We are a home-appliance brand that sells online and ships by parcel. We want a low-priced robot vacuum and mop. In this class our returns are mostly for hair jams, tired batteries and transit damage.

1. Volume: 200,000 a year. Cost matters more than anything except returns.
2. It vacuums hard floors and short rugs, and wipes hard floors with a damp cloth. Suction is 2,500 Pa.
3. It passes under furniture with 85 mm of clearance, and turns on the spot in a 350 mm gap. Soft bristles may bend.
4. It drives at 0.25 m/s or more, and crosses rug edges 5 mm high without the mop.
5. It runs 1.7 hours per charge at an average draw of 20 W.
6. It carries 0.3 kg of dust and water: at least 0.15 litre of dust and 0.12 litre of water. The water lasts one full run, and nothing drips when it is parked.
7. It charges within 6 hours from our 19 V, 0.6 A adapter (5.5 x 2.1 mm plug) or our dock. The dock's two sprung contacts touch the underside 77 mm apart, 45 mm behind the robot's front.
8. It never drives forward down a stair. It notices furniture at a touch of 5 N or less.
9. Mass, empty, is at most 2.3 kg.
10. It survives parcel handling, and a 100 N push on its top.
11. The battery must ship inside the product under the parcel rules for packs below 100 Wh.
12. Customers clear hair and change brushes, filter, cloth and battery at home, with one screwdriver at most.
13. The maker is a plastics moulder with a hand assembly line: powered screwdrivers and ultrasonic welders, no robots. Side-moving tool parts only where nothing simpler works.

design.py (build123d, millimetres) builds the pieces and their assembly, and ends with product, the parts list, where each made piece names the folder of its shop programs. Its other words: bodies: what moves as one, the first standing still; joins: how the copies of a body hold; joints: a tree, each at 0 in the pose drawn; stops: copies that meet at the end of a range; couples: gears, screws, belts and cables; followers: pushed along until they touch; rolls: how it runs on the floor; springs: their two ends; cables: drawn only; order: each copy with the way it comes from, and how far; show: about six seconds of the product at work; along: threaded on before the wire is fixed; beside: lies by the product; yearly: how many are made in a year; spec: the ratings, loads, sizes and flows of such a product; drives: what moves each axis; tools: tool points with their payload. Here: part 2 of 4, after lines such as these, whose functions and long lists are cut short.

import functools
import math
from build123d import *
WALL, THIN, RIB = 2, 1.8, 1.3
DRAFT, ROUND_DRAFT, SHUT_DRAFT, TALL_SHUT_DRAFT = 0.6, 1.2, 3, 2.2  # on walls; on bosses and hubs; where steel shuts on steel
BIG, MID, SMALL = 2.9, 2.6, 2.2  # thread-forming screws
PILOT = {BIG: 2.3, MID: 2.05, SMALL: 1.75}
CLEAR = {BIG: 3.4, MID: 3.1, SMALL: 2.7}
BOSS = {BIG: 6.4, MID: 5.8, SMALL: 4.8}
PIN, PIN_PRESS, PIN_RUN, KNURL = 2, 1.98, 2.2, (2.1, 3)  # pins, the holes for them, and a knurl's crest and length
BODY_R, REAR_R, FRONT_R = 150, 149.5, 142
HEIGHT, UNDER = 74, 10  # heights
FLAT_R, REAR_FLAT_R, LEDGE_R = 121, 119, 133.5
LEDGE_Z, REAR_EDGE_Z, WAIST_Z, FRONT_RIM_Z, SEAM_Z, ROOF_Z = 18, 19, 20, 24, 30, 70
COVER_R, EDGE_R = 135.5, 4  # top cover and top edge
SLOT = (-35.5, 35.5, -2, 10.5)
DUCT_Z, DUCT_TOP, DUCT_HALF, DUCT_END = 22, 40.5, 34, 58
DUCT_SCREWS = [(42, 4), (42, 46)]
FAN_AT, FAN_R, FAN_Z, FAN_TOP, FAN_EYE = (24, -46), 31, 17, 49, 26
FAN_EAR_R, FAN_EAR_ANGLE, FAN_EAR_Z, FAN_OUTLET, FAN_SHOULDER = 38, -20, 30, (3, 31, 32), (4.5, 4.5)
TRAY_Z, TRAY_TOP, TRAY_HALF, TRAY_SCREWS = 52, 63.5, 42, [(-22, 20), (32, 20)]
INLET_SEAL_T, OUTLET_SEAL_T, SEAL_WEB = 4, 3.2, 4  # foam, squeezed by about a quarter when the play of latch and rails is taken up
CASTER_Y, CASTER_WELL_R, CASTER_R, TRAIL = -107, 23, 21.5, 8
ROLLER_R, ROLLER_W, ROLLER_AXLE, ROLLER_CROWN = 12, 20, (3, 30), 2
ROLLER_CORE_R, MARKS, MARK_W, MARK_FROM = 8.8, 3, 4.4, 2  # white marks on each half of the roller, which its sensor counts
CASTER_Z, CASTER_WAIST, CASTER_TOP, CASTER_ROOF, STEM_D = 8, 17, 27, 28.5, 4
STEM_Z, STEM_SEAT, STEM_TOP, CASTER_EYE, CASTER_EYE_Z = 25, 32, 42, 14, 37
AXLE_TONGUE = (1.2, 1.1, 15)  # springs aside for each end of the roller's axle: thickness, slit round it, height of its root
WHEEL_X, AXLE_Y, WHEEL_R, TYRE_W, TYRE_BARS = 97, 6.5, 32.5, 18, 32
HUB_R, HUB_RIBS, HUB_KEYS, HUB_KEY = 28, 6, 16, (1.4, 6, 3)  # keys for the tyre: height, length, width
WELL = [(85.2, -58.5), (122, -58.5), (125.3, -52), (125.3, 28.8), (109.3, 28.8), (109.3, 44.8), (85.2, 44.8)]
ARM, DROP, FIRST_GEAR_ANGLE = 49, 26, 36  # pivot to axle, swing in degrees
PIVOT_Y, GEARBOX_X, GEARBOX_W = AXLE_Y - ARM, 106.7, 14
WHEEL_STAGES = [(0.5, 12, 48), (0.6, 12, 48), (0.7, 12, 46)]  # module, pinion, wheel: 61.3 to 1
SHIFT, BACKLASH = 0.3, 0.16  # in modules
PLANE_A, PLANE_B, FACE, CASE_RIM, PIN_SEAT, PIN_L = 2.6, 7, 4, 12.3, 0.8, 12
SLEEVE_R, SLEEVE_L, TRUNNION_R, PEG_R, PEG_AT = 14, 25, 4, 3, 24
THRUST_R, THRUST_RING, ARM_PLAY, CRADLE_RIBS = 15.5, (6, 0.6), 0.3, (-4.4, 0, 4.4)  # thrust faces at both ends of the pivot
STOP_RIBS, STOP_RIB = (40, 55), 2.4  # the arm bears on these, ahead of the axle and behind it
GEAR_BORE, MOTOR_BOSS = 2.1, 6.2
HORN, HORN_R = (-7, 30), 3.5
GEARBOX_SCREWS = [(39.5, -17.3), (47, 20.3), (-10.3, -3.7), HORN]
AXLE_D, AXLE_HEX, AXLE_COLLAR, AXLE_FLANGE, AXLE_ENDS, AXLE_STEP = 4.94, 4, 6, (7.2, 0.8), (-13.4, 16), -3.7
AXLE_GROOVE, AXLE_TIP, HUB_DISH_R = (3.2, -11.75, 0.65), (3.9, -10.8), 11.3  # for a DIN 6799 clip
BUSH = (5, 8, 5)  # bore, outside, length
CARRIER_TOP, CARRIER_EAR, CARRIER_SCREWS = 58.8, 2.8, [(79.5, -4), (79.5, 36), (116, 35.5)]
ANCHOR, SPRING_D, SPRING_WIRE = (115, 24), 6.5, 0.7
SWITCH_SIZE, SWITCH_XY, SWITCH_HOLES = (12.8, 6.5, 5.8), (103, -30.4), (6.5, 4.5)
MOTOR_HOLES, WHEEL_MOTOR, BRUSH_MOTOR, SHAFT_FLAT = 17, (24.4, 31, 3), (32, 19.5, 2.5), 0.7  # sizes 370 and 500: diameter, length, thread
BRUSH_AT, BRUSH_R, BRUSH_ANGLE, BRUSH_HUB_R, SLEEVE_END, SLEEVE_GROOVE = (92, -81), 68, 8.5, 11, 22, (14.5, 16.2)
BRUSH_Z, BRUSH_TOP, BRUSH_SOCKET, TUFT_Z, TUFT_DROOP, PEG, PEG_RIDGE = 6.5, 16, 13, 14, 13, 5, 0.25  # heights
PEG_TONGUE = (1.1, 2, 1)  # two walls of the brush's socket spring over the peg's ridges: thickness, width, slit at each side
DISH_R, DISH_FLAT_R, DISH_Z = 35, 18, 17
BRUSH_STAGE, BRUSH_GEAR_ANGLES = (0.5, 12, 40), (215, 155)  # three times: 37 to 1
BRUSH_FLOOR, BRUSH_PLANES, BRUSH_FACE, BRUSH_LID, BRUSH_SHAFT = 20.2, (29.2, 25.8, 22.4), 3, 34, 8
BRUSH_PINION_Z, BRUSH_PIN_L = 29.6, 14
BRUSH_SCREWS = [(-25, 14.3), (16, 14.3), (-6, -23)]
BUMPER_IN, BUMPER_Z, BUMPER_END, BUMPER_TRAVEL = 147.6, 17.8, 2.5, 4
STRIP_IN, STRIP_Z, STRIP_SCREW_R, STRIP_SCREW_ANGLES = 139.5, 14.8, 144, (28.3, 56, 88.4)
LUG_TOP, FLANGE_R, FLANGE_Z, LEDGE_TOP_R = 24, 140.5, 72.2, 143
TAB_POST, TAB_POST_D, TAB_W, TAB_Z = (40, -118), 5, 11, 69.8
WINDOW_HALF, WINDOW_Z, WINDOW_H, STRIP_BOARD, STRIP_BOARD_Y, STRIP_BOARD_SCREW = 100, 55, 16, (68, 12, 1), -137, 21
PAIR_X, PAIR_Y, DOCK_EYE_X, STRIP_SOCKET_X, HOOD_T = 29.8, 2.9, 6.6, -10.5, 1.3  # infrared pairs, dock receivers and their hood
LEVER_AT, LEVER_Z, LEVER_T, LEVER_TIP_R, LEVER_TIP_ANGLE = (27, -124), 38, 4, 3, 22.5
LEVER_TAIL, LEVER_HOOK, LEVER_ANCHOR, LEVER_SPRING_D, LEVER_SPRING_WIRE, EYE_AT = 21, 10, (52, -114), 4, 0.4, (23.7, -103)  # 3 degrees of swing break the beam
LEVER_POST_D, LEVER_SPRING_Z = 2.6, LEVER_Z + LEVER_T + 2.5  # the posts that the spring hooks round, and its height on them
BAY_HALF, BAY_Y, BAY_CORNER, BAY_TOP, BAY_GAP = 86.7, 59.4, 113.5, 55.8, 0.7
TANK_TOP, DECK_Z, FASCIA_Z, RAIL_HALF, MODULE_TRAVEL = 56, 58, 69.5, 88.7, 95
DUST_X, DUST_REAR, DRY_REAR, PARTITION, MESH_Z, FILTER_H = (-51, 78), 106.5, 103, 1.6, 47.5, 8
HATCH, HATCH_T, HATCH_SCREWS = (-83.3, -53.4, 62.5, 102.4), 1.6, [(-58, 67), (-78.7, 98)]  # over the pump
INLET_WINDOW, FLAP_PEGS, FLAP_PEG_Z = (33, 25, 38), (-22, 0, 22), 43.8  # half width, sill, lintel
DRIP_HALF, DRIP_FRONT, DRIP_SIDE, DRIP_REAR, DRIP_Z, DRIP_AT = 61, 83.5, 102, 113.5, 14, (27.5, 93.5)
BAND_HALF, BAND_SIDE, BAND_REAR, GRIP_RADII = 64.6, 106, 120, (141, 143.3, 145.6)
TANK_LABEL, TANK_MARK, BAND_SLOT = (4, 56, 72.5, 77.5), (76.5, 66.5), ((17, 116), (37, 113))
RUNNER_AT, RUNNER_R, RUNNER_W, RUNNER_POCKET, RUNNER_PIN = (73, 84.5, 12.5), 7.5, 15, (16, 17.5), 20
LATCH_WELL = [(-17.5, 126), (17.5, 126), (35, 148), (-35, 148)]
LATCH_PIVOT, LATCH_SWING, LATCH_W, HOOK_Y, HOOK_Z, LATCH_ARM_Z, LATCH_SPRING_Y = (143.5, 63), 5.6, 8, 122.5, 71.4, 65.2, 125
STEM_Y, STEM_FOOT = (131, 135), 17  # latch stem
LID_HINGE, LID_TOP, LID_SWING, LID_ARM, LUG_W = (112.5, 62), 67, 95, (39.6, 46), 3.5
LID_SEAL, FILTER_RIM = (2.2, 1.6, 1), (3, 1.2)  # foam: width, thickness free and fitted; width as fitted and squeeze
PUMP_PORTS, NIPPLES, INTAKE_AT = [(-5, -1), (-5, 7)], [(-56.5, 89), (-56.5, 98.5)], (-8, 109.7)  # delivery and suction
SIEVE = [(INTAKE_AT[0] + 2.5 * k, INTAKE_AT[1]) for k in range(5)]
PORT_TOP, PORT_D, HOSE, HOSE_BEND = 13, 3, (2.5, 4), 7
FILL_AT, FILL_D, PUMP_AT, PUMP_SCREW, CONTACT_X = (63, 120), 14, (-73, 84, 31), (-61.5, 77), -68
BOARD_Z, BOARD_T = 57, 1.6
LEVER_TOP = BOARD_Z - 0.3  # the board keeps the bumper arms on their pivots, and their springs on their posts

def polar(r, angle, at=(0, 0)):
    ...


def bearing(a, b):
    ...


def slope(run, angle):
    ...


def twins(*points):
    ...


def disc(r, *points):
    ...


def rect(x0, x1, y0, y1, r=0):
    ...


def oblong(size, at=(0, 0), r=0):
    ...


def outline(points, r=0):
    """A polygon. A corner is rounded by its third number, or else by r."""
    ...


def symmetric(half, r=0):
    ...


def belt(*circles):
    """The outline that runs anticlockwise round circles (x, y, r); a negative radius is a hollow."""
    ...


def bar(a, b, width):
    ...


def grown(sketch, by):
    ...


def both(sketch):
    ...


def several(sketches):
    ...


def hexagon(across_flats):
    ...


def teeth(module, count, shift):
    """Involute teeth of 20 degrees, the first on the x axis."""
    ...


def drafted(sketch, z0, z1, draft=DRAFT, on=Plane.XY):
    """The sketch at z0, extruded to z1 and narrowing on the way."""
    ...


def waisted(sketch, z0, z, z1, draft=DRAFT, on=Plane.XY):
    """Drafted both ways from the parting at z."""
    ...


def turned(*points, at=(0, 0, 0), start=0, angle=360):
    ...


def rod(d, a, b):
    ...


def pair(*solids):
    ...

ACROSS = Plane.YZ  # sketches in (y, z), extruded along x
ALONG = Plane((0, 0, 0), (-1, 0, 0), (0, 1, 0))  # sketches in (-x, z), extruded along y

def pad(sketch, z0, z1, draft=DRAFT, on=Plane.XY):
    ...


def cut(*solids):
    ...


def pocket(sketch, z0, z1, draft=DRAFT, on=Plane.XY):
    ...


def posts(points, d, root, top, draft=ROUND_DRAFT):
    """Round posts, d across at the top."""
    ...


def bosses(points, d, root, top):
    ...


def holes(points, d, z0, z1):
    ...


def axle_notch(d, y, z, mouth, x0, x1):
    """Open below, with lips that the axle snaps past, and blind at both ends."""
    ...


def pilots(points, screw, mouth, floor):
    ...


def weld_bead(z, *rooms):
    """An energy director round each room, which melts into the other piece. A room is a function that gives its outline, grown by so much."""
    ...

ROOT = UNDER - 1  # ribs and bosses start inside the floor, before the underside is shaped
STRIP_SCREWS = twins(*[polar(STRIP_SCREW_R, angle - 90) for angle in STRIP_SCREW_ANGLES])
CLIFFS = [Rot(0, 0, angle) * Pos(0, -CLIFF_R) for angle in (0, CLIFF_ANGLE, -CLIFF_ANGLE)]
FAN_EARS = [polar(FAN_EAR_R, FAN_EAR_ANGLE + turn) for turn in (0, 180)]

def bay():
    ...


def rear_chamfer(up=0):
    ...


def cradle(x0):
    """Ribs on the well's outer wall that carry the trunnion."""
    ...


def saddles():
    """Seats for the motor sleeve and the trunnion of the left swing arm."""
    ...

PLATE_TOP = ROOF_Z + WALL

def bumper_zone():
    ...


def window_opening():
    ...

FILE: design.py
def make_bumper():
    crown = BODY_R - 0.5
    post_x, post_y = TAB_POST
    with BuildPart() as bumper:
        add(turned((BUMPER_IN, LUG_TOP), (BUMPER_IN + 0.1, BUMPER_Z), (BODY_R, BUMPER_Z), (crown, HEIGHT - EDGE_R, -EDGE_R), (crown - EDGE_R, HEIGHT), (FLANGE_R, HEIGHT), (FLANGE_R, FLANGE_Z),
                   (BUMPER_IN - 1, FLANGE_Z, 1), (BUMPER_IN, FLANGE_Z - 1), start=175, angle=190))
        # Lugs for the strip and slotted tabs
        lugs = several(bar((x, y), (x * 1.03, y * 1.03 - 3), 5.4) for x, y in STRIP_SCREWS) & disc(BUMPER_IN + 1)
        pad(lugs, LUG_TOP, BUMPER_Z)
        tabs = both(bar((post_x, -150), TAB_POST, TAB_W)) & disc(BUMPER_IN + 0.6)
        pad(tabs, TAB_Z, PLATE_TOP - 0.2, 0)
        pad(tabs - disc(FLANGE_R + 0.2), PLATE_TOP - 0.5, FLANGE_Z + 0.3, 0)
        slot = bar((post_x, post_y - BUMPER_TRAVEL + 0.2), (post_x, post_y - 0.2), TAB_POST_D + 0.4)
        pocket(both(slot), TAB_Z, PLATE_TOP, 0)
        add(drafted(bumper_zone(), BUMPER_Z, HEIGHT + 1, TALL_SHUT_DRAFT), mode=Mode.INTERSECT)
        cut(window_opening())
        pilots(STRIP_SCREWS, SMALL, BUMPER_Z, LUG_TOP)
    return bumper.part


def make_bumper_strip():
    notch = symmetric([(24, 5), (20, -1.5), (18.5, -9.6, 5)])
    with BuildPart() as strip:
        add(turned((STRIP_IN, STRIP_Z), (BODY_R - 1, STRIP_Z, -1), (BODY_R, STRIP_Z + 1), (BODY_R, BUMPER_Z), (STRIP_IN, BUMPER_Z), start=175, angle=190))
        add(drafted(bumper_zone(), STRIP_Z, BUMPER_Z, 0), mode=Mode.INTERSECT)
        pocket(several(place * Pos(shift, 0) * notch for place, shift in zip(CLIFFS, (0, -2, 2))) & disc(BODY_R - 3.4), STRIP_Z, BUMPER_Z, 0)
        pocket(disc(DISH_R, *twins(polar(109, bearing((0, 0), BRUSH_AT) - 1))), STRIP_Z, BUMPER_Z, 0)
        pocket(oblong((7, 3), (0, 3.2 - BODY_R), 1), STRIP_Z, STRIP_Z + 1, 0)
        holes(STRIP_SCREWS, 4.7, STRIP_Z, STRIP_Z + 1.6)
        holes(STRIP_SCREWS, CLEAR[SMALL], STRIP_Z, BUMPER_Z)
    return strip.part


def make_bumper_window():
    """A dark pane that passes infrared."""
    low, high, face, back = WINDOW_Z - WINDOW_H / 2, WINDOW_Z + WINDOW_H / 2, BODY_R - 0.35, BUMPER_IN - 1.3
    ends = lambda half: waisted(rect(-half, half, -160, -90), low - 3, WINDOW_Z, high + 3)
    with BuildPart() as window:
        add(turned((back + 0.6, low), (face - 0.1, low), (face, WINDOW_Z), (face - 0.1, high), (back + 0.6, high), (back + 0.5, WINDOW_Z), start=215, angle=110) & ends(WINDOW_HALF))
        add(turned((back + 0.1, low - 2), (BUMPER_IN, low - 2), (BUMPER_IN, high + 2), (back + 0.1, high + 2), (back, WINDOW_Z), start=215, angle=110) & ends(WINDOW_HALF))
        add(pair(rod(BOSS[SMALL], (STRIP_BOARD_SCREW, STRIP_BOARD_Y - HOOD_T, WINDOW_Z), (STRIP_BOARD_SCREW, STRIP_BOARD_Y - 9, WINDOW_Z))))
        cut(*window_pilots())
    return window.part


def window_pilots(out=0):
    return pair(rod(PILOT[SMALL], (STRIP_BOARD_SCREW, STRIP_BOARD_Y + out, WINDOW_Z), (STRIP_BOARD_SCREW, STRIP_BOARD_Y - 7.3, WINDOW_Z)))


def hood_cells():
    """The lamps' cells lie over the receivers'. The outer ones are open to the side, where their pairs look."""
    rows = [(side * HOOD_T / 2, side * (2 * PAIR_Y - HOOD_T / 2)) for side in (1, -1)]
    return several([*[rect(-2.3, 2.3, *row) for row in rows], *[both(rect(PAIR_X - 3.2, PAIR_X + 9, *row)) for row in rows]])


def make_sensor_hood():
    """Opaque, and clamped between board and window. Its walls reach the pane, and its middle tube shades each dock receiver from the other side."""
    half, end = 2 * PAIR_Y + HOOD_T / 2, PAIR_X + 6
    pane = rod(2 * (BUMPER_IN - 1.4), (0, -20, STRIP_BOARD_Y), (0, 20, STRIP_BOARD_Y)).rotate(Axis((0, 0, STRIP_BOARD_Y), (0, 1, 0)), 180)
    with BuildPart() as hood:
        add(drafted(rect(-2.3 - HOOD_T, 2.3 + HOOD_T, -half, half) + both(rect(PAIR_X - 3.2 - HOOD_T, end, -half, half)), HOOD_T, 12) & pane)
        pad(rect(-end, end, -half, half), 0, HOOD_T, 0)
        pocket(hood_cells(), 0, 12, -DRAFT)
        pocket(both(rect(2.3 + HOOD_T, DOCK_EYE_X + 3, -4.6, 4.6)), 0, HOOD_T, 0)
        holes(twins((STRIP_BOARD_SCREW, 0)), CLEAR[SMALL], 0, HOOD_T)
    return hood.part


def make_left_bumper_arm():
    """The bumper pushes its tip, and the flag on its tail breaks a light beam. Carbon black makes it opaque to infrared."""
    tip = polar(BUMPER_IN - LEVER_TIP_R, LEVER_TIP_ANGLE - 90, (-LEVER_AT[0], -LEVER_AT[1]))
    top = LEVER_Z + LEVER_T
    with BuildPart() as arm:
        add(waisted(belt((0, 0, 3.4), (*tip, LEVER_TIP_R)) + bar((0, 0), (0, LEVER_TAIL), 4.6), LEVER_Z, LEVER_Z + LEVER_T / 2, top, 0))
        pad(disc(3.2), top - 1, LEVER_TOP)
        pad(oblong((4.4, 1.8), (0, LEVER_TAIL)), top - 1, BOARD_Z - 4.5)
        add(posts([(0, LEVER_HOOK)], LEVER_POST_D, top - 1, LEVER_TOP, DRAFT))
        pocket(bar((tip[0] * 0.2, tip[1] * 0.2), (tip[0] * 0.96, tip[1] * 0.96), 2.8), top, LEVER_Z + 1.6, 0)
        pocket(disc(2.05), LEVER_Z, BOARD_Z)
    return arm.part


def make_right_bumper_arm():
    with BuildPart() as arm:
        add(make_left_bumper_arm().mirror(Plane.YZ))
    return arm.part


# Air ducts
INLET_MID = (INLET_WINDOW[1] + INLET_WINDOW[2]) / 2
INLET_SEAL = (2 * INLET_WINDOW[0], INLET_WINDOW[2] - INLET_WINDOW[1])
OUTLET_MID = (DECK_Z + TRAY_TOP) / 2
OUTLET_SEAL = (2 * TRAY_HALF - 4, TRAY_TOP - DECK_Z + 0.5)


def duct_bend(by):
    front, top = SLOT[2] - by, DUCT_TOP - THIN + by
    return drafted(outline([(front, DUCT_Z - 5), (DUCT_END + 20, DUCT_Z - 5), (DUCT_END + 20, top + 0.8), (front + 0.4, top, 12 + by)]), -50, 50, 0, ACROSS)


def duct_passage():
    return drafted(rect(-DUCT_HALF, DUCT_HALF, DUCT_Z + THIN, DUCT_TOP + 2, 1), DUCT_END + 20, SLOT[2] - 1, 0.55, ALONG) & duct_bend(0)


def make_inlet_duct():
    flange = (INLET_SEAL[0] + 2 * SEAL_WEB + 3, INLET_SEAL[1] + 2 * SEAL_WEB + 0.6)
    with BuildPart() as duct:
        add(drafted(rect(-DUCT_HALF - 1.7, DUCT_HALF + 1.7, SLOT[2] - 5, DUCT_END - 1), DUCT_Z, DUCT_TOP + 2) & duct_bend(THIN))
        pad(grown(rect(*SLOT, 2), THIN + 1) + both(several(bar((DUCT_HALF, y), (x, y), 7) for x, y in DUCT_SCREWS)), DUCT_Z, DUCT_Z + WALL, 0)
        add(waisted(rect(-flange[0] / 2, flange[0] / 2, DUCT_END - WALL, DUCT_END), INLET_MID - flange[1] / 2, DUCT_Z, INLET_MID + flange[1] / 2))
        bosses(TRAY_SCREWS, BOSS[MID], DUCT_TOP - 1, TRAY_Z)
        cut(duct_passage())
        pocket(rect(1 - DUCT_HALF, DUCT_HALF - 1, SLOT[2] + 0.2, SLOT[3]), DUCT_Z, DUCT_Z + 3, 1)
        holes(twins(*DUCT_SCREWS), CLEAR[MID], DUCT_Z, DUCT_Z + WALL)
        pilots(TRAY_SCREWS, MID, TRAY_Z, TRAY_Z - 10)
    return duct.part


def tray_outline(by=0):
    """From the filter's wide outlet to the fan's eye."""
    shape = belt((*FAN_AT, FAN_EYE / 2 + 4 + by), (39, 20, by - 11.5), (TRAY_HALF - 5, 48, 5 + by), (TRAY_HALF - 5, 70, 5 + by), (5 - TRAY_HALF, 70, 5 + by), (5 - TRAY_HALF, 48, 5 + by), (-25, 17, by - 14))
    return shape & rect(-60, 60, -80, DUCT_END - by)


def make_fan_duct():
    with BuildPart() as duct:
        pad(tray_outline(), TRAY_Z, TRAY_TOP)
        pad(bar(*TRAY_SCREWS, 7), TRAY_Z, TRAY_Z + THIN, 0)
        pad(rect(-TRAY_HALF - 2.5, TRAY_HALF + 2.5, DUCT_END - WALL, DUCT_END), TRAY_Z, TRAY_TOP)
        pocket(tray_outline(-1.6) & rect(-60, 60, -80, DUCT_END - WALL), TRAY_TOP, TRAY_Z + THIN)
        pocket(oblong((OUTLET_SEAL[0] - 1, 8), (0, DUCT_END - 1)), TRAY_TOP, DECK_Z - 0.5)
        holes([FAN_AT], FAN_EYE, TRAY_Z, TRAY_Z + THIN)
        holes(TRAY_SCREWS, CLEAR[MID], TRAY_Z, TRAY_Z + THIN)
    return duct.part


def make_fan_duct_cover():
    lip = rect(-60, 60, -80, 44)
    with BuildPart() as cover:
        pad(tray_outline(), TRAY_TOP, TRAY_TOP + THIN, 0)
        pad(rect(-TRAY_HALF - 2.5, TRAY_HALF + 2.5, DUCT_END - WALL, DUCT_END), TRAY_TOP, TRAY_TOP + 4.3)
        pad((tray_outline(-1.75) - tray_outline(-2.95)) & lip, TRAY_TOP, TRAY_TOP - 1, 0)
    return cover.part


def seal(opening, thick):
    with BuildPart() as frame:
        pad(oblong([size + 2 * SEAL_WEB for size in opening], r=2) - oblong(opening, r=1), 0, thick, 0)
    return frame.part


def make_inlet_seal():
    return seal(INLET_SEAL, INLET_SEAL_T)


def make_outlet_seal():
    return seal(OUTLET_SEAL, OUTLET_SEAL_T)


FAN_SEAL, EXHAUST_PAD, FELT = (FAN_EYE, FAN_EYE + 9, 4.1), (32, 24, 5), (BRUSH_SHAFT + 0.2, 15, 1)


def ring(bore, outside, high):
    with BuildPart() as part:
        pad(disc(outside / 2) - disc(bore / 2), 0, high, 0)
    return part.part


def make_fan_seal():
    return ring(*FAN_SEAL)


def make_felt_washer():
    return ring(*FELT)


def make_exhaust_filter():
    with BuildPart() as block:
        pad(oblong(EXHAUST_PAD[:2], r=1), 0, EXHAUST_PAD[2], 0)
    return block.part


def make_fan_mount():
    bore = FAN_SHOULDER[0] / 2
    with BuildPart() as mount:
        add(turned((bore, -1.5), (4.5, -1.5), (4.5, 0), (3.2, 0), (3.2, 1), (bore, 1)))
    return mount.part


def make_fan_housing():
    x0, x1, mouth = FAN_OUTLET
    with BuildPart() as fan:
        pad(disc(FAN_R) + rect(x0, x1 - 0.1, 0, mouth), FAN_Z + 10, FAN_TOP - 2, 0)
        pad(disc(16), FAN_Z, FAN_Z + 10, 0)
        pad(disc(FAN_EYE / 2 + 4), FAN_TOP - 2, FAN_TOP, 0)
        pad(bar(*FAN_EARS, 11), FAN_EAR_Z, FAN_EAR_Z + 2, 0)
        pocket(disc(FAN_R - 1.5) + rect(x0 + 1.5, x1 - 1.6, 0, mouth), FAN_Z + 11.5, FAN_TOP - 3.5, 0)
        holes([(0, 0)], FAN_EYE, FAN_TOP - 4, FAN_TOP)
        holes([(0, 0)], 3.1, FAN_Z + 2, FAN_Z + 12)
        holes(FAN_EARS, 6.4, FAN_EAR_Z, FAN_EAR_Z + 2)
    return fan.part


def make_fan_impeller():
    low, high = FAN_Z + 12, FAN_TOP - 4
    with BuildPart() as impeller:
        add(turned((0, FAN_Z + 2.2), (1.5, FAN_Z + 2.2), (1.5, low), (26, low), (26, low + 1.2), (7, low + 1.2), (4, low + 7), (0, low + 7)))
        pad(several(Rot(0, 0, 40 * k) * bar((11, 0), polar(25, 38), 1.2) for k in range(9)), low + 1, high, 0)
        pad(disc(26) - disc(FAN_EYE / 2), high - 1, high, 0)
    return impeller.part


# Caster
def roller_pocket():
    return drafted(rect(-ROLLER_W / 2 - 0.9, ROLLER_W / 2 + 0.9, TRAIL - ROLLER_R - 1, CASTER_R + 2, 2), CASTER_Z - 1, STEM_Z)


def make_caster_body():
    cheek, end, front = ROLLER_W / 2 + 3, ROLLER_AXLE[1] / 2, TRAIL - ROLLER_AXLE[0] / 2
    thick, slit, root = AXLE_TONGUE
    tongue = outline([(front - thick + 0.1, CASTER_Z), (TRAIL, CASTER_Z), (front, ROLLER_R), (front, root), (front - thick, root)])

    def bowl(t, top):
        nose = drafted(outline([(-6, 0), (-6, CASTER_Z + t), (-30, CASTER_Z + t + 12), (-30, 0)]), -30, 30, 0, ACROSS)
        return turned((0, CASTER_Z + t), (17 - t / 2, CASTER_Z + t, -12), (CASTER_R - t, CASTER_WAIST), (CASTER_R - t + (0.15 if t else -0.15), top), (0, top), start=90) - nose

    with BuildPart() as body:
        add(bowl(0, CASTER_TOP))
        cut(bowl(THIN, CASTER_TOP + 1) - drafted(rect(-cheek, cheek, TRAIL - ROLLER_R - 3, 30, 3.5), CASTER_Z, CASTER_TOP + 2) - drafted(rect(-30, 30, front - thick - slit - 1.5, TRAIL + 4.2), CASTER_Z, 16.3))
        bosses([(0, 0)], 9, CASTER_TOP - 1, STEM_SEAT - 0.2)
        cut(roller_pocket())
        cut(drafted(rect(-end - slit, end + slit, front - thick - slit, front + slit), CASTER_Z - 1, root) - drafted(tongue, -end, end, 0, ACROSS))  # the front lips are tongues
        cut(axle_notch(ROLLER_AXLE[0], TRAIL, ROLLER_R, CASTER_Z - 1, -end - 0.2, end + 0.2))  # the roller pulls out for cleaning
        cut(turned((0, STEM_Z), (3.6, STEM_Z), (3.6, STEM_Z + 1.2), (STEM_D / 2 - 0.04, STEM_Z + 1.2), (STEM_D / 2 - 0.04, STEM_SEAT), (0, STEM_SEAT)))
        pocket(oblong((14, 6), (0, CASTER_EYE), 1), STEM_Z, CASTER_TOP, 0)  # the sensor looks at the roller through this
    return body.part


def cored_roller(r, width, crown, bore, rim):
    """A crowned roller with a web in the middle."""
    half, hub, mouth = width / 2, bore / 2 + 1.6, bore / 2 + slope(width / 2, 1)
    with BuildPart() as roller:
        add(turned((bore / 2, 0), (mouth, -half), (r - crown, -half, -(half ** 2 + crown ** 2) / (2 * crown)), (r - crown, half), (mouth, half)))
        if rim:
            for side in (1, -1):
                pocket(disc(r - crown - rim) - disc(hub), side * half, side * 1, ROUND_DRAFT)
    return roller.part


TREAD_W = ROLLER_W - 0.6


def roller_barrel():
    return cored_roller(ROLLER_R, TREAD_W, ROLLER_CROWN, 2 * ROLLER_CORE_R - 1.6, 0).rotate(Axis.Z, 30)


def roller_marks(z0, z1, draft):
    """Prisms over the marks: those of one half stand between those of the other."""
    return [drafted(Rot(0, 0, 180 / MARKS * k) * rect(ROLLER_CORE_R - 1, ROLLER_R + 2, -MARK_W / 2, MARK_W / 2), z0 * (-1) ** k, z1 * (-1) ** k, draft) for k in range(2 * MARKS)]


@functools.cache
def make_roller_core():
    """White. Its marks come through the black tread, and give the sensor six pulses a turn."""
    bore = ROLLER_AXLE[0] + 0.2
    with BuildPart() as core:
        add(cored_roller(ROLLER_CORE_R, TREAD_W, 0.3, bore, 1.3))
        for side in (1, -1):
            pad(disc(bore / 2 + 1.6) - disc(bore / 2 + slope(TREAD_W / 2, 1)), side * TREAD_W / 2, side * (ROLLER_W / 2 + 0.5), 0)
        add([mark & roller_barrel() for mark in roller_marks(MARK_FROM, TREAD_W / 2, DRAFT)])
    return core.part


def make_caster_roller():
    with BuildPart() as tread:
        add(roller_barrel())
        cut(cored_roller(ROLLER_CORE_R, TREAD_W, 0.3, ROLLER_AXLE[0], 0), *roller_marks(MARK_FROM, TREAD_W / 2, DRAFT))
    return tread.part


STEM_GROOVE = (3.2, STEM_TOP + 0.2, 0.65)  # for a DIN 6799 clip


def make_caster_stem():
    r, (groove, z, wide) = STEM_D / 2, STEM_GROOVE
    with BuildPart() as stem:
        add(turned((0, STEM_Z), (3.5, STEM_Z), (3.5, STEM_Z + 1.2), (r, STEM_Z + 1.2), (r, z), (groove / 2, z), (groove / 2, z + wide), (r, z + wide), (r, z + 2), (r - 0.3, z + 2.3), (0, z + 2.3)))
    return stem.part


# Wheel modules
def spacing(module, pinion, wheel):
    return module * (pinion + wheel) / 2


def wheel_centres():
    """Motor, first gear, second gear and axle in the arm's frame."""
    a, b, c = (spacing(*stage) for stage in WHEEL_STAGES)
    first, axle = polar(a, FIRST_GEAR_ANGLE), (ARM, 0)
    span = math.dist(first, axle)
    return [(0, 0), first, polar(b, bearing(first, axle) + math.degrees(math.acos((b * b + span * span - c * c) / (2 * b * span))), first), axle]


CENTRES = wheel_centres()
WHEEL_MOTOR_SCREWS = [polar(MOTOR_HOLES / 2, FIRST_GEAR_ANGLE + turn) for turn in (90, -90)]
GEAR_ROOM = (PLANE_A - 0.2, PLANE_B + FACE + 0.2)
JOURNAL_END = WELL[2][0] + WALL + 0.7 - GEARBOX_X


def gearbox_outline(by=0):
    motor, first, second, axle = CENTRES
    return belt((*motor, 14.3 + by), (17, -15.3, by - 6), (*axle, 18.9 + by), (*second, 17.1 + by), (*first, 14.6 + by))


def horn_outline():
    return belt((1, 11, 9), (*HORN, HORN_R))


@functools.cache
def make_left_gearbox_case():
    """The swing arm: it carries the motor in a sleeve, on which it pivots."""
    axle, pins = CENTRES[3], CENTRES[1:3]
    with BuildPart() as case:
        pad(gearbox_outline(), 0, CASE_RIM)
        pad(horn_outline(), 0, 2.5, 0)
        pocket(gearbox_outline(-1.45), CASE_RIM, 1.5)
        bosses(GEARBOX_SCREWS, 4.5, 0, CASE_RIM)
        pad(disc(SLEEVE_R), 0, -SLEEVE_L, 0.55)
        pad(several(Rot(0, 0, 45 + 90 * k) * rect(SLEEVE_R - 1, THRUST_R, -1, 1) for k in range(4)), 0, WELL[0][0] - 0.1 + ARM_PLAY - GEARBOX_X, 0.55)  # their ends bear on the well's inner wall
        pocket(disc(WHEEL_MOTOR[0] / 2 + 0.3), -SLEEVE_L, 0, 0.55)
        pad(disc(2.2, *pins) + disc(5.6, axle), 1, GEAR_ROOM[0], 0)
        pad(disc(5.6, axle), 0, GEAR_ROOM[0] - BUSH[2], 0)
        holes([axle], BUSH[1] - 0.08, -3, 3)
        pocket(disc(BUSH[1] / 2 + 0.3, axle), GEAR_ROOM[0] - BUSH[2], GEAR_ROOM[0] - BUSH[2] + 0.6, 30)
        holes(pins, PIN_PRESS, PIN_SEAT, 3)
        holes([(0, 0)], MOTOR_BOSS + 0.1, 0, 1.5)  # centres the motor
        holes(WHEEL_MOTOR_SCREWS, 3.4, 0, 1.5)
        pilots(GEARBOX_SCREWS, SMALL, CASE_RIM, CASE_RIM - 7)
    return case.part


@functools.cache
def make_left_gearbox_half():
    """The outer half, with the trunnion, its thrust ring, and the peg on which the lifted arm hangs."""
    axle, pins = CENTRES[3], CENTRES[1:3]
    with BuildPart() as half:
        pad(gearbox_outline(-0.1) + horn_outline() + disc(2.6, *GEARBOX_SCREWS), CASE_RIM, GEARBOX_W, 0)
        pad(gearbox_outline(-1.55) - gearbox_outline(-2.55) - disc(5, *GEARBOX_SCREWS), CASE_RIM, CASE_RIM - 0.9, 0)
        pad(disc(2.2, *pins) + disc(5.6, axle), CASE_RIM, GEAR_ROOM[1], 0)
        pad(disc(5.6, axle), GEARBOX_W, GEAR_ROOM[1] + BUSH[2] + 1.4, SHUT_DRAFT)
        bosses([(0, 0)], 2.6, CASE_RIM, PLANE_A + FACE + 0.6)  # keeps the pinion on its shaft
        pad(disc(THRUST_RING[0]), GEARBOX_W, GEARBOX_W + THRUST_RING[1], 0)
        pad(disc(TRUNNION_R) + disc(PEG_R + 0.05, (PEG_AT, 0)), GEARBOX_W, JOURNAL_END, 0.55)
        pocket(disc(TRUNNION_R - 1.6) + disc(PEG_R - 1.5, (PEG_AT, 0)), JOURNAL_END, GEARBOX_W, ROUND_DRAFT)
        pocket(disc(BUSH[1] / 2 + 0.1, axle), GEAR_ROOM[1], GEAR_ROOM[1] + 2.1, SHUT_DRAFT)
        holes([axle], BUSH[1] - 0.08, GEAR_ROOM[1], GEAR_ROOM[1] + BUSH[2])
        holes(pins, PIN + 0.02, GEAR_ROOM[1], PIN_SEAT + PIN_L + 0.2)
        holes(GEARBOX_SCREWS, CLEAR[SMALL], CASE_RIM, GEARBOX_W)
    return half.part


def mirrored(shape, plane):
    with BuildPart() as part:
        add(shape)
        mirror(about=plane, mode=Mode.REPLACE)
    return part.part


def make_right_gearbox_case():
    return mirrored(make_left_gearbox_case(), Plane.XZ)


def make_right_gearbox_half():
    return mirrored(make_left_gearbox_half(), Plane.XZ)


def toothed_wheel(module, count, z0, z1, hub_r):
    """A gear wheel, cored to a web from the side of z0."""
    pad(teeth(module, count, -SHIFT), z0, z1, 0)
    pocket(disc(module * (count / 2 - 1.55) - 1.5) - disc(hub_r), z0, (z0 + z1) / 2, 0)


def compound_gear(wheel, pinion, face):
    """A wheel from z = 0, with the next stage's pinion above it."""
    with BuildPart() as gear:
        toothed_wheel(wheel[0], wheel[2], 0, face, 2.6)
        pad(teeth(pinion[0], pinion[1], SHIFT), face, 2 * face + 0.4, 0)
        holes([(0, 0)], GEAR_BORE, 0, 2 * face + 0.4)
    return gear.part


def make_motor_pinion():
    with BuildPart() as pinion:
        pad(teeth(*WHEEL_STAGES[0][:2], SHIFT), 0, FACE, 0)
        cut(turned((0, 0), (1.25, 0), (PIN_PRESS / 2, 0.3), (PIN_PRESS / 2, FACE - 0.3), (1.25, FACE), (0, FACE)) - drafted(rect(SHAFT_FLAT, 2, -2, 2), 0.3, FACE - 0.3, 0))  # on the shaft's flat
    return pinion.part


def make_first_gear():
    return compound_gear(*WHEEL_STAGES[:2], FACE)


def make_second_gear():
    return compound_gear(*WHEEL_STAGES[1:], FACE)


def make_axle_gear():
    module, _, count = WHEEL_STAGES[2]
    with BuildPart() as gear:
        toothed_wheel(module, count, 0, FACE, 5.8)
        pad(disc(4.8), FACE, PLANE_B + FACE - PLANE_A)
        pocket(hexagon(AXLE_COLLAR - 0.06), 0, 3, 0)
        holes([(0, 0)], AXLE_FLANGE[0] + 0.2, 0, AXLE_FLANGE[1])
        holes([(0, 0)], AXLE_D - 0.06, 0, 10)
    return gear.part


def make_wheel_axle():
    """Hexagons carry the torque from the gear to the wheel."""
    r, (start, end), (groove, z, wide) = AXLE_D / 2, AXLE_ENDS, AXLE_GROOVE
    with BuildPart() as axle:
        add(turned((0, AXLE_STEP), (r, AXLE_STEP), (r, end - 0.4), (r - 0.4, end), (0, end)))
        pad(hexagon(AXLE_COLLAR), PLANE_A, PLANE_A + 3, 0)
        pad(disc(AXLE_FLANGE[0] / 2), PLANE_A, PLANE_A + AXLE_FLANGE[1], 0)
        tip, neck = AXLE_TIP[0] / 2, AXLE_TIP[1]
        add(drafted(hexagon(AXLE_HEX), start, AXLE_STEP, 0) & turned((0, start), (tip - 0.3, start), (tip, start + 0.3), (tip, neck), (r, neck + 0.7), (r, AXLE_STEP), (0, AXLE_STEP)))
        pocket(disc(r) - disc(groove / 2), z, z + wide, 0)
    return axle.part


def make_axle_bush():
    return ring(*BUSH)


def hub_rim():
    """The drum, with a row of keys round its middle that lock the tyre both ways."""
    high, long, wide = HUB_KEY
    keys = several(Rot(0, 0, 360 / HUB_KEYS * (k + 0.5)) * rect(HUB_R - 1, HUB_R + high, -long / 2, long / 2) for k in range(HUB_KEYS))
    return waisted(disc(HUB_R), -TYRE_W / 2, 0, TYRE_W / 2, 1) + drafted(keys, -wide / 2, wide / 2, 0)

@functools.cache
def make_wheel_hub():
    half, step, dish = TYRE_W / 2, GEARBOX_X + AXLE_STEP - WHEEL_X, GEARBOX_X + sum(AXLE_GROOVE[1:]) + 0.1 - WHEEL_X
    with BuildPart() as hub:
        add(hub_rim())
        pocket(disc(HUB_R - 1.8), half, THIN - half, ROUND_DRAFT)
        bosses([(0, 0)], 2 * (HUB_DISH_R + 1.6), 1 - half, dish + THIN)
        bosses([(0, 0)], 8.4, 1 - half, step)
        pad(several(Rot(0, 0, 360 / HUB_RIBS * k) * rect(3.5, HUB_R - 1, -0.7, 0.7) for k in range(HUB_RIBS)), 1 - half, 2)
        pocket(disc(HUB_DISH_R), -half, dish, ROUND_DRAFT)  # room for the clip
        pocket(hexagon(AXLE_HEX - 0.06), step, dish, 0)
    return hub.part


def make_tyre():
    """Moulded onto the hub."""
    grooves = several(Rot(0, 0, 360 / TYRE_BARS * (k + 0.5)) * rect(WHEEL_R - 1.5, WHEEL_R + 1, -1.1, 1.1) for k in range(TYRE_BARS))
    with BuildPart() as tyre:
        add(waisted(disc(WHEEL_R) - grooves, -TYRE_W / 2, 0, TYRE_W / 2))
        cut(hub_rim())
    return tyre.part


HORN_AT = (ANCHOR[0], PIVOT_Y + HORN[0], WHEEL_R + HORN[1])
SWITCH_AT = (*SWITCH_XY, CARRIER_TOP + SWITCH_SIZE[2] / 2)  # the horn presses its lever only when the wheel hangs at its lowest
SWITCH_PINS = [(SWITCH_XY[0] + side * SWITCH_HOLES[0] / 2, SWITCH_XY[1] + SWITCH_HOLES[1]) for side in (-1, 1)]


def peg_notch():
    return drafted(oblong((5, 2 * PEG_R + 2), (126, PIVOT_Y + PEG_AT)), WHEEL_R, WHEEL_R + PEG_R + 1, SHUT_DRAFT)


def horn_slot():
    return drafted(rect(GEARBOX_X - 0.8, WELL[2][0] - 2, HORN_AT[1] - HORN_R - 0.6, SWITCH_XY[1] + 0.4, 1), CARRIER_TOP - 3, CARRIER_TOP + 0.5, 0)


@functools.cache
def make_left_wheel_carrier():
    """A hood over the well. It caps the arm's journals, stops it over the axle, and anchors its spring."""
    hood = lambda by: drafted(disc(WHEEL_R + 1.5 + by, (AXLE_Y, WHEEL_R)), 80, 115, 0, ACROSS) & drafted(rect(86.6 - by, 107.6 + by, -40, 50), CARRIER_TOP - 3, ROOF_Z)
    with BuildPart() as carrier:
        pad(grown(outline(WELL), WALL), WHEEL_R, CARRIER_TOP)
        add(hood(THIN))
        pad(several(bar((x, y), (86, y) if x < WHEEL_X else (x, y - 6), 7) for x, y in CARRIER_SCREWS), WHEEL_R, WHEEL_R + CARRIER_EAR, 0)
        cut(drafted(grown(outline(WELL), 0.2), WHEEL_R, CARRIER_TOP - 1.7), hood(0), horn_slot())
        ribs = several(rect(GEARBOX_X + 1.1, WELL[2][0] + 1, PIVOT_Y + at - STOP_RIB / 2, PIVOT_Y + at + STOP_RIB / 2) for at in STOP_RIBS)
        add(drafted(ribs, CARRIER_TOP - 1, WHEEL_R + 14) - drafted(Pos(PIVOT_Y, WHEEL_R) * gearbox_outline(), GEARBOX_X, 128, 0, ACROSS))
        pad(cradle(WELL[2][0] - 1.7), WHEEL_R, CARRIER_TOP - 1, -0.55)
        bosses([ANCHOR], 4.2, CARRIER_TOP - 1, ROOF_Z - 1)
        bosses(SWITCH_PINS[:1], BOSS[SMALL], CARRIER_TOP - 1, CARRIER_TOP - 8)
        pad(disc(1.1, SWITCH_PINS[1]), CARRIER_TOP - 1, CARRIER_TOP + 2.5, 0)
        cut(*saddles(), peg_notch())
        holes(CARRIER_SCREWS, CLEAR[BIG], WHEEL_R, WHEEL_R + CARRIER_EAR)
        pilots(SWITCH_PINS[:1], SMALL, CARRIER_TOP, CARRIER_TOP - 8)
    return carrier.part


def make_right_wheel_carrier():
    return mirrored(make_left_wheel_carrier(), Plane.YZ)


def coil(outer, wire, length):
    return ring(outer - 2 * wire, outer, length)


SUSPENSION_HOOK, BUMPER_HOOK = 2.65, 1.6  # each hook's wire lies so far beyond the middle of its post
SUSPENSION_ENDS = (HORN_AT[1] - SUSPENSION_HOOK, ANCHOR[1] + SUSPENSION_HOOK)
BUMPER_ENDS = (LEVER_AT[0] - BUMPER_HOOK, LEVER_ANCHOR[0] + BUMPER_HOOK)
SUSPENSION_SPAN, BUMPER_SPAN = (far - near for near, far in (SUSPENSION_ENDS, BUMPER_ENDS))  # over the hooks
LATCH_SPRING = (4.5, 0.45, LATCH_ARM_Z - DECK_Z)


def make_suspension_spring():
    """Its hooks are crossed, for the level horn and the upright anchor."""
    eye, near, far = 2 * SUSPENSION_HOOK - SPRING_WIRE, SUSPENSION_HOOK, SUSPENSION_SPAN - SUSPENSION_HOOK
    with BuildPart() as spring:
        add(coil(SPRING_D, SPRING_WIRE, SUSPENSION_SPAN))
        cut(rod(eye, (0, -SPRING_D, near), (0, SPRING_D, near)), rod(eye, (-SPRING_D, 0, far), (SPRING_D, 0, far)))
    return spring.part


def make_bumper_spring():
    return coil(LEVER_SPRING_D, LEVER_SPRING_WIRE, BUMPER_SPAN)


def make_latch_spring():
    return coil(*LATCH_SPRING)


# Side brushes, about the brush's axis
BRUSH_GEARS = [polar(spacing(*BRUSH_STAGE), angle) for angle in BRUSH_GEAR_ANGLES]
BRUSH_MOTOR_SCREWS = [polar(MOTOR_HOLES / 2, BRUSH_GEAR_ANGLES[0] + turn) for turn in (90, -90)]
BRUSH_MOTOR_Z = BRUSH_LID + THIN
TUFTS = [Rot(0, 0, 120 * k) * Pos(0, 0, TUFT_Z) * Rot(0, TUFT_DROOP, 0) for k in range(3)]


def brush_case_outline(by=0):
    return belt((0, 0, 13 + by), (*BRUSH_GEARS[1], 12.4 + by), (*BRUSH_GEARS[0], 12.4 + by))


def brush_ears():
    return belt(*[(x, y, 3.3) for x, y in reversed(BRUSH_SCREWS)])


@functools.cache
def make_left_brush_case():
    floor, flange = BRUSH_FLOOR + 1.6, BRUSH_LID - THIN
    with BuildPart() as case:
        pad(brush_case_outline(), flange, BRUSH_FLOOR, 1)
        pad(brush_case_outline(1) + brush_ears(), flange, BRUSH_LID, 0)
        pocket(brush_case_outline(-1.5), BRUSH_LID, floor, 1)
        bosses([(0, 0)], BRUSH_SHAFT + 3.4, floor, BRUSH_SOCKET + FELT[2])
        pad(disc(5.5), floor, BRUSH_PLANES[2] - 0.2, 0)
        pad(disc(2.1, *BRUSH_GEARS), BRUSH_FLOOR, BRUSH_FLOOR - PIN_SEAT, 0)
        for centre, plane in zip(BRUSH_GEARS, BRUSH_PLANES[1:]):
            bosses([centre], 4.2, floor, plane - 0.2)
        pocket(disc(BRUSH_SHAFT / 2 + 0.08), BRUSH_PLANES[2], BRUSH_SOCKET, 0.55)
        holes(BRUSH_GEARS, PIN_PRESS, BRUSH_FLOOR, BRUSH_PLANES[1])
        holes(BRUSH_SCREWS, CLEAR[BIG], flange, BRUSH_LID)
    return case.part


@functools.cache
def make_left_brush_motor_mount():
    """Closes the gear case, and holds the motor upright in a socket."""
    r = BRUSH_MOTOR[0] / 2
    with BuildPart() as mount:
        pad(brush_case_outline(1) + brush_ears() + disc(r + THIN + 0.2), BRUSH_LID, BRUSH_MOTOR_Z, 0)
        pad(disc(r + THIN) - disc(r + 0.2), BRUSH_MOTOR_Z, BRUSH_MOTOR_Z + 10, 1.5)
        pad((brush_case_outline(-1.6) - brush_case_outline(-2.6)) - disc(3, *BRUSH_MOTOR_SCREWS), BRUSH_LID, BRUSH_LID - 0.6, 0)
        for centre, plane in zip(BRUSH_GEARS, BRUSH_PLANES):
            bosses([centre], 4.2, BRUSH_LID + 0.5, plane + BRUSH_FACE + 0.2)
        bosses([(8.5, 0)], 2.6, BRUSH_LID + 0.5, BRUSH_PLANES[2] + BRUSH_FACE + 0.3)  # backs the shaft when a brush is pushed on
        holes(BRUSH_GEARS, PIN + 0.06, BRUSH_PLANES[1], BRUSH_FLOOR + BRUSH_PIN_L + 0.2)
        holes([(0, 0)], MOTOR_BOSS + 0.1, BRUSH_LID, BRUSH_MOTOR_Z)  # centres the motor
        holes(BRUSH_MOTOR_SCREWS, 2.9, BRUSH_LID, BRUSH_MOTOR_Z)
        holes(BRUSH_SCREWS, CLEAR[BIG], BRUSH_LID, BRUSH_MOTOR_Z)
    return mount.part


def make_right_brush_case():
    return mirrored(make_left_brush_case(), Plane.XZ)


def make_right_brush_motor_mount():
    return mirrored(make_left_brush_motor_mount(), Plane.XZ)


def make_brush_gear():
    return compound_gear(BRUSH_STAGE, BRUSH_STAGE, BRUSH_FACE)


def peg_ridges(play=0):
    """The brush clicks over these."""
    side, z = PEG / 2, BRUSH_SOCKET - 2.4
    return drafted(symmetric([(side - 0.1, z - 0.6 - 3 * play), (side + PEG_RIDGE, z - play), (side + PEG_RIDGE, z + 0.1 + play), (side - 0.1, z + 0.5 + 3 * play)]), -1.5 - play, 1.5 + play, 0, ALONG)


def make_brush_shaft_gear():
    module, _, count = BRUSH_STAGE
    low = BRUSH_PLANES[2]
    with BuildPart() as gear:
        toothed_wheel(module, count, low + BRUSH_FACE, low, 4.2)
        pad(disc(BRUSH_SHAFT / 2), low, BRUSH_SOCKET, 0.55)
        pad(oblong((PEG, PEG), r=0.6), BRUSH_SOCKET, BRUSH_SOCKET - 3, 0)
        pad(oblong((PEG, PEG), r=0.6), BRUSH_SOCKET - 3, BRUSH_SOCKET - 4.3, 12)
        add(peg_ridges())
        pad(disc(2.25), low + BRUSH_FACE, BRUSH_PINION_Z - 0.4)  # keeps the motor's pinion from sliding down, with room for the gate's mark
        pocket(disc(0.95), BRUSH_PINION_Z, low, 0.55)
        pocket(disc(1.3), BRUSH_SOCKET - 4.3, low, 0.55)
    return gear.part


def tuft_root(end=SLEEVE_END + 1):
    return drafted(oblong((5, 2.6), r=1.2), 12.5, end, 0, ACROSS)


def make_brush_hub():
    r, flat, (thick, wide, slit) = BRUSH_HUB_R, PEG / 2 + 0.02, PEG_TONGUE
    sleeve = drafted(symmetric([(2.4, -2.3), (3.4, 0), (2.4, 2.3)], 0.8), 8, SLEEVE_END + 1, 0, ACROSS)
    with BuildPart() as hub:
        add(turned((0, BRUSH_Z), (r - 3, BRUSH_Z, -3), (r, BRUSH_Z + 3), (r, TUFT_Z - 1.8), (r - 0.2, BRUSH_TOP), (0, BRUSH_TOP), start=60))
        add([place * sleeve & drafted(disc(SLEEVE_END), 0, BRUSH_TOP, 0) for place in TUFTS])
        cut(turned((4.8, BRUSH_Z + THIN), (r - 3, BRUSH_Z + THIN), (r - 1.8, BRUSH_Z + 3), (r - 1.7, BRUSH_TOP), (0, BRUSH_TOP), (0, BRUSH_SOCKET), (4.7, BRUSH_SOCKET), start=60))
        tongues = both(rect(flat, flat + thick, -wide / 2, wide / 2))
        pocket(oblong((2 * flat, 2 * flat), r=0.56) + oblong((r, wide + 2 * slit)) - tongues, BRUSH_SOCKET, BRUSH_Z + THIN, 0)  # for the 5 mm square peg
        cut(peg_ridges(0.1))
        holes([(0, 0)], 4, BRUSH_Z, BRUSH_Z + 0.3)
        cut(*[place * tuft_root() for place in TUFTS])
        groove = drafted(disc(SLEEVE_GROOVE[1]) - disc(SLEEVE_GROOVE[0]), 0, BRUSH_TOP, 0)
        cut(*[groove & place * drafted(rect(10, 20, -4, 4), -2, -4, 0) for place in TUFTS])
    return hub.part


def make_bristle_tuft():
    """Bristles in bundles that fan out from the root, as the floor bends them up by 3."""
    rows = [(y, 0.62, 1.45) for y in (-1.5, -0.5, 0.5, 1.5)] + [(y, -0.4, 0.47) for y in (-1.9, -0.95, 0, 0.95, 1.9)]  # at the root, and the tip's height
    with BuildPart() as tuft:
        add(tuft_root())
        for y, z, high in rows:
            root, tip = Vector(SLEEVE_END + 0.7, y, z), (TUFTS[0].inverse() * Pos(BRUSH_R, y * 2.1, high)).position
            way = Vector(tip.X - root.X, tip.Y - root.Y, 0).normalized()
            add(Solid.sweep(Face(Wire.make_circle(0.45, Plane(root, z_dir=way))), Edge.make_tangent_arc(root, way, tip)))
    return tuft.part


# Rear module
MODULE_Y = BAY_Y + BAY_GAP
MODULE_HALF = BAY_HALF - BAY_GAP
DUST = (*DUST_X, MODULE_Y + THIN, DUST_REAR)  # the filter's seat; under it the chamber runs on to the side wall
TANK_IN_R = REAR_R - 3.3
HUMP_Z = RUNNER_AT[2] + RUNNER_R + 1 + THIN
PUMP_SEAT = PUMP_AT[2] - 1


def module_outline():
    return grown(bay(), -BAY_GAP) & disc(REAR_R - 0.2)


def bowed(half, front, side, rear, r=3):
    """A panel with a straight front and an arched rear edge."""
    radius = (half ** 2 + (rear - side) ** 2) / (2 * (rear - side))
    shape = rect(-half, half, front, rear + 1) & disc(radius, (0, rear - radius))
    return Sketch([shape.face().fillet_2d(r, shape.vertices())])


def drip_outline(by=0):
    return bowed(DRIP_HALF + by, DRIP_FRONT - by, DRIP_SIDE + by, DRIP_REAR + by, 3 + by)


def latch_well(by=0):
    return grown(outline(LATCH_WELL), by) & disc(REAR_R - 2.2 + by / 3)


def tank_windows():
    """The dust inlet and the holes for the flap's pegs."""
    half, sill, lintel = INLET_WINDOW
    shapes = rect(-half, half, sill, lintel, 1.5) + disc(1.3, *[(x, FLAP_PEG_Z) for x in FLAP_PEGS])
    return drafted(shapes, MODULE_Y - 1, MODULE_Y + 2.6, 0, ALONG)


def tank_cuts():
    """The well for the latch, the notch for the pump's contacts, and a drain from the dry corner into the roller's pocket."""
    drain = oblong((4, 5), (-RUNNER_AT[0], RUNNER_AT[1] - RUNNER_POCKET[1] / 2 - 0.6))
    return [drafted(latch_well(), TANK_TOP, ROOT, 0.55), drafted(oblong((14.2, 6), (CONTACT_X, MODULE_Y + 1)), TANK_TOP - 6, TANK_TOP + 1, -SHUT_DRAFT), drafted(drain, ROOT, DRIP_Z, SHUT_DRAFT)]


def tank_inside(by=0):
    return rect(THIN - MODULE_HALF - by, MODULE_HALF - THIN + by, MODULE_Y + THIN - by, 160) & disc(TANK_IN_R + by)


def dust_room(by=0):
    return rect(DUST_X[0] - by, MODULE_HALF - THIN + by, MODULE_Y + THIN - by, DUST_REAR + by)


def water_room(by=0):
    wall = PARTITION - by
    return tank_inside(by) - rect(DUST_X[0] - wall, 100, 0, DUST_REAR + wall) - rect(-100, 0, 0, DRY_REAR + wall) - grown(outline(LATCH_WELL), wall)


def make_tank():
    """0.2 litre of dust in front, 0.16 litre of water behind, and a dry corner for the pump."""
    x, y, z = RUNNER_AT
    pockets = both(oblong(RUNNER_POCKET, (x, y), 2))
    with BuildPart() as tank:
        pad(module_outline(), TANK_TOP, 5)
        pad(module_outline() - disc(REAR_R - 1.6), TANK_TOP, FASCIA_Z)
        cut(drafted(tank_inside(), TANK_TOP, UNDER) - rear_chamfer(THIN))
        # Partitions, humps and seats
        walls = rect(DUST_X[0] - PARTITION, MODULE_HALF - 1.3, MODULE_Y + 1.3, DUST_REAR + PARTITION) - rect(DUST_X[0], MODULE_HALF, MODULE_Y, DUST_REAR)
        pad(walls + rect(1.3 - MODULE_HALF, DUST_X[0] - 0.6, DRY_REAR, DRY_REAR + PARTITION), TANK_TOP, ROOT, -0.55)
        pad(latch_well(PARTITION), TANK_TOP, ROOT, -0.55)
        pad(drip_outline(THIN), ROOT, DRIP_Z + THIN)
        pad(both(rect(x - 9.8, MODULE_HALF - 1, y - 10.5, y + 10.5)), ROOT, HUMP_Z)
        pad(both(rect(DRIP_HALF, x - 8, y - 2.7, y + 2.7)), ROOT, DRIP_Z + THIN)
        pad(several(oblong((1, 3.5), (at, row)) for at in (DUST_X[0] + 7, DUST_X[1] - 7) for row in (DUST[2] + 1.25, DUST_REAR - 1.25)), MESH_Z, ROOT, -0.55)
        weld_bead(TANK_TOP, water_room, dust_room)
        bosses([PUMP_SCREW], BOSS[SMALL], ROOT, PUMP_SEAT)
        bosses(NIPPLES, PORT_D, DRIP_Z, DRIP_Z + 9)
        # Underside: chamfer, grip ribs, the band round the drip plate, and the roller pockets
        cut(rear_chamfer())
        rise = lambda r: UNDER + (r - REAR_FLAT_R) * (REAR_EDGE_Z - UNDER) / (REAR_R - REAR_FLAT_R)
        add(pair(*[turned((r - 0.9, rise(r) + 0.3), (r - 0.5, rise(r) - 0.7), (r + 0.5, rise(r) - 0.5), (r + 0.9, rise(r) + 0.8), start=54.5, angle=21.5) for r in GRIP_RADII]))
        pad(bowed(BAND_HALF, DRIP_FRONT + 1.5, BAND_SIDE, BAND_REAR, 1) - rect(1 - DRIP_HALF, DRIP_HALF - 1, 0, DRIP_SIDE - 4), UNDER + 1.6, UNDER - 1.2, 0)
        pocket(drip_outline(), UNDER - 2, DRIP_Z)
        pocket(pockets, ROOT - 1, HUMP_Z - THIN)
        pocket(both(bar((50, 81), (54, 81), 3)) + disc(2.2, (0, 80)) + disc(1.8, TANK_MARK), UNDER, UNDER + 0.4, 0)
        pocket(rect(*TANK_LABEL, 1), UNDER, UNDER + 0.2, 0)
        pocket(both(bar(*BAND_SLOT, 2)), UNDER - 1.2, UNDER - 0.6, 0)
        cut(*tank_cuts(), *pair(axle_notch(PIN, y, z, ROOT - 1, x - RUNNER_PIN / 2 - 0.2, x + RUNNER_PIN / 2 + 0.2)), tank_windows())
        holes(NIPPLES, 1.3, DRIP_Z, DRIP_Z + 9)
        holes(SIEVE, 1, DRIP_Z, DRIP_Z + THIN)  # finer than any bore behind them
        pilots([PUMP_SCREW], SMALL, PUMP_SEAT, PUMP_SEAT - 9)
    return tank.part


def delivery_gallery(by=0):
    x, y = DRIP_AT
    return belt((*NIPPLES[0], 1.3 + by), (x, y, 1.5 + by), (-x, y, 1.5 + by))


def suction_gallery(by=0):
    return bar(NIPPLES[1], INTAKE_AT, 2.6 + 2 * by) + bar(INTAKE_AT, SIEVE[-1], 2.6 + 2 * by)


def make_drip_plate():
    """Closes two galleries: one from the tank's floor to the pump, and one from the pump to the drip holes."""
    gallery = lambda by: delivery_gallery(by) + suction_gallery(by)
    with BuildPart() as plate:
        pad(drip_outline(-0.55), DRIP_Z - 2.8, DRIP_Z - 1.2, 0)
        pad(drip_outline(-0.55) - drip_outline(-2.4) + gallery(1.5) - gallery(0), DRIP_Z - 1.2, DRIP_Z, 0)
        weld_bead(DRIP_Z, delivery_gallery, suction_gallery)
        holes(twins(DRIP_AT), 1.3, DRIP_Z - 3, DRIP_Z)
    return plate.part


def hinge_bore(d, x0, x1):
    return rod(d, (x0, *LID_HINGE), (x1, *LID_HINGE))


def latch_bore(d, x0, x1):
    return rod(d, (x0, *LATCH_PIVOT), (x1, *LATCH_PIVOT))


def lid_seal_outline():
    wide = LID_SEAL[0]
    return rect(DUST_X[0] - wide, DUST_X[1] + wide, MODULE_Y + THIN + 0.1, DUST_REAR + wide) - rect(*DUST)


def make_lid_seal():
    with BuildPart() as foam:
        pad(lid_seal_outline(), 0, LID_SEAL[1], 0)
    return foam.part


HATCH_Z, LID_Z = DECK_Z - 1, DECK_Z + LID_SEAL[2]


def make_tank_top():
    """Welded on. Its edges are the rails that the module slides on."""
    lug = lambda y, z: belt((y - 0.3, DECK_Z - 2, 3), (y + 0.3, DECK_Z - 2, 3), (y, z, 3)) & rect(0, 160, DECK_Z - 1, 80)
    open_lid = lambda z: (LID_HINGE[0] + (LID_TOP - LID_HINGE[1]) / math.sin(math.radians(LID_SWING)) + slope(z - LID_HINGE[1], LID_SWING - 90), z)
    rest = outline([open_lid(DECK_Z - 1), (LID_HINGE[0] + 18, DECK_Z - 1), (LID_HINGE[0] + 7.5, FASCIA_Z), open_lid(FASCIA_Z)])
    with BuildPart() as top:
        pad((rect(-RAIL_HALF, RAIL_HALF, MODULE_Y, BAY_CORNER - 3, 2) + rect(-MODULE_HALF, MODULE_HALF, 100, 160)) & disc(REAR_R - 1.7), TANK_TOP, DECK_Z, 0)
        pad(both(rect(MODULE_HALF - 3.2, MODULE_HALF - 1.95, 68, 100)) + rect(-14, 14, DUST_REAR + PARTITION + 0.15, DUST_REAR + PARTITION + 1.4), TANK_TOP, TANK_TOP - 1.5, 0)
        pad(rect(DUST_X[1], DUST_X[1] + 1.5, DUST[2] + 0.2, DUST_REAR - 0.2), TANK_TOP, MESH_Z)  # the fourth wall of the filter's seat
        pad(disc(FILL_D / 2 + 1.5, FILL_AT), TANK_TOP, TANK_TOP - 2.5, 0)
        for (y, z), x in ((LID_HINGE, LID_ARM[0] - 0.3 - LUG_W), (LID_HINGE, LID_ARM[1] + 0.3), (LATCH_PIVOT, LATCH_W / 2 + 0.25)):
            add(pair(drafted(lug(y, z), x, x + LUG_W, 0, ACROSS) & drafted(rect(x, x + LUG_W, y - 5, y + 5), DECK_Z - 1, 70)))
        for x in (LID_ARM[0] + 0.5, LID_ARM[1] - 2.1):  # the open lid leans on these
            add(pair(drafted(rest, x, x + 1.6, 0, ACROSS) & drafted(rect(x, x + 1.6, 100, 140), DECK_Z - 1, 70)))
        pad(disc(1.5, (0, LATCH_SPRING_Y)), DECK_Z, DECK_Z + 2, 5)
        pocket(rect(*DUST), TANK_TOP, DECK_Z, 0)
        lugs = several(bar((x, y), (x + math.copysign(3, x - PUMP_AT[0]), y), 5.6) for x, y in HATCH_SCREWS)
        pocket(grown(rect(*HATCH, 2), -1) - lugs, TANK_TOP, DECK_Z, 0)
        pocket(rect(*HATCH, 2), DECK_Z, HATCH_Z, 0)
        bosses(HATCH_SCREWS, BOSS[SMALL], TANK_TOP, HATCH_Z - 7)
        pilots(HATCH_SCREWS, SMALL, HATCH_Z, HATCH_Z - 5.8)
        pocket(rect(-LATCH_W / 2 - 0.25, LATCH_W / 2 + 0.25, STEM_Y[0], LATCH_PIVOT[0] + 2), TANK_TOP, DECK_Z, 0)
        holes([FILL_AT], FILL_D, TANK_TOP - 3, DECK_Z)
        cut(*pair(hinge_bore(PIN_PRESS, LID_ARM[0] - 5, LID_ARM[1] + 5)), latch_bore(PIN_PRESS, -10, 10))
    return top.part


def make_pump_cover():
    """Pump and hoses go in and come out here, after the tank is welded and tested."""
    with BuildPart() as cover:
        pad(grown(rect(*HATCH, 2), -0.2), HATCH_Z, HATCH_Z + HATCH_T, 0)
        holes(HATCH_SCREWS, CLEAR[SMALL], HATCH_Z, HATCH_Z + HATCH_T)
    return cover.part


def air_outlet():
    return drafted(oblong((OUTLET_SEAL[0] - 1, 6), (0, MODULE_Y + 1)), DECK_Z - 1, TRAY_TOP, SHUT_DRAFT)


def lid_arms(side):
    return pair(drafted(side, *LID_ARM, 0, ACROSS) & drafted(rect(*LID_ARM, 0, 160), DECK_Z, LID_TOP, TALL_SHUT_DRAFT))


def make_bin_lid():
    """Holds the filter down, and leads the clean air out at its front."""
    y, z = LID_HINGE
    arm = belt((y, z, 3), (DUST_REAR + 1.2, LID_TOP - 1.2, 1), (DUST_REAR + 1.2, z - 1.8, 1))
    with BuildPart() as lid:
        plan = rect(DUST_X[0] - THIN, DUST_X[1] + THIN, MODULE_Y, DUST_REAR + THIN, 1.5)
        pad(plan, LID_Z, LID_TOP)
        pad(plan & rect(-100, 100, 0, DUST[2]), LID_Z, DECK_Z, 0)  # the other three walls stand on the seal
        add(lid_arms(arm))
        pocket(rect(*DUST), LID_Z, LID_TOP - THIN)
        cut(air_outlet())
        pad(both(several(rect(x, x + RIB, DUST_REAR - 16, DUST_REAR + 0.5) for x in (LID_ARM[0], LID_ARM[1] - RIB))), LID_TOP - 1, LID_Z)
        pad(several(rect(x, x + way * 4, at, at + RIB) for x, way in zip(DUST_X, (1, -1)) for at in (68, 99)), LID_TOP - 1, MESH_Z + 2.5 + FILTER_H)
        pad(rect(DUST_X[0] - 6, DUST_X[0] - 1, 78, 90, 1.5), LID_Z, LID_Z + 2.5, 0)
        cut(*pair(hinge_bore(PIN_RUN, LID_ARM[0] - 1, LID_ARM[1] + 1)))
    return lid.part


FILTER_SIZE = (DUST[1] - DUST[0] - 1.2, DUST[3] - DUST[2] - 1.2)
FILTER_AT = (sum(DUST[:2]) / 2, sum(DUST[2:]) / 2)
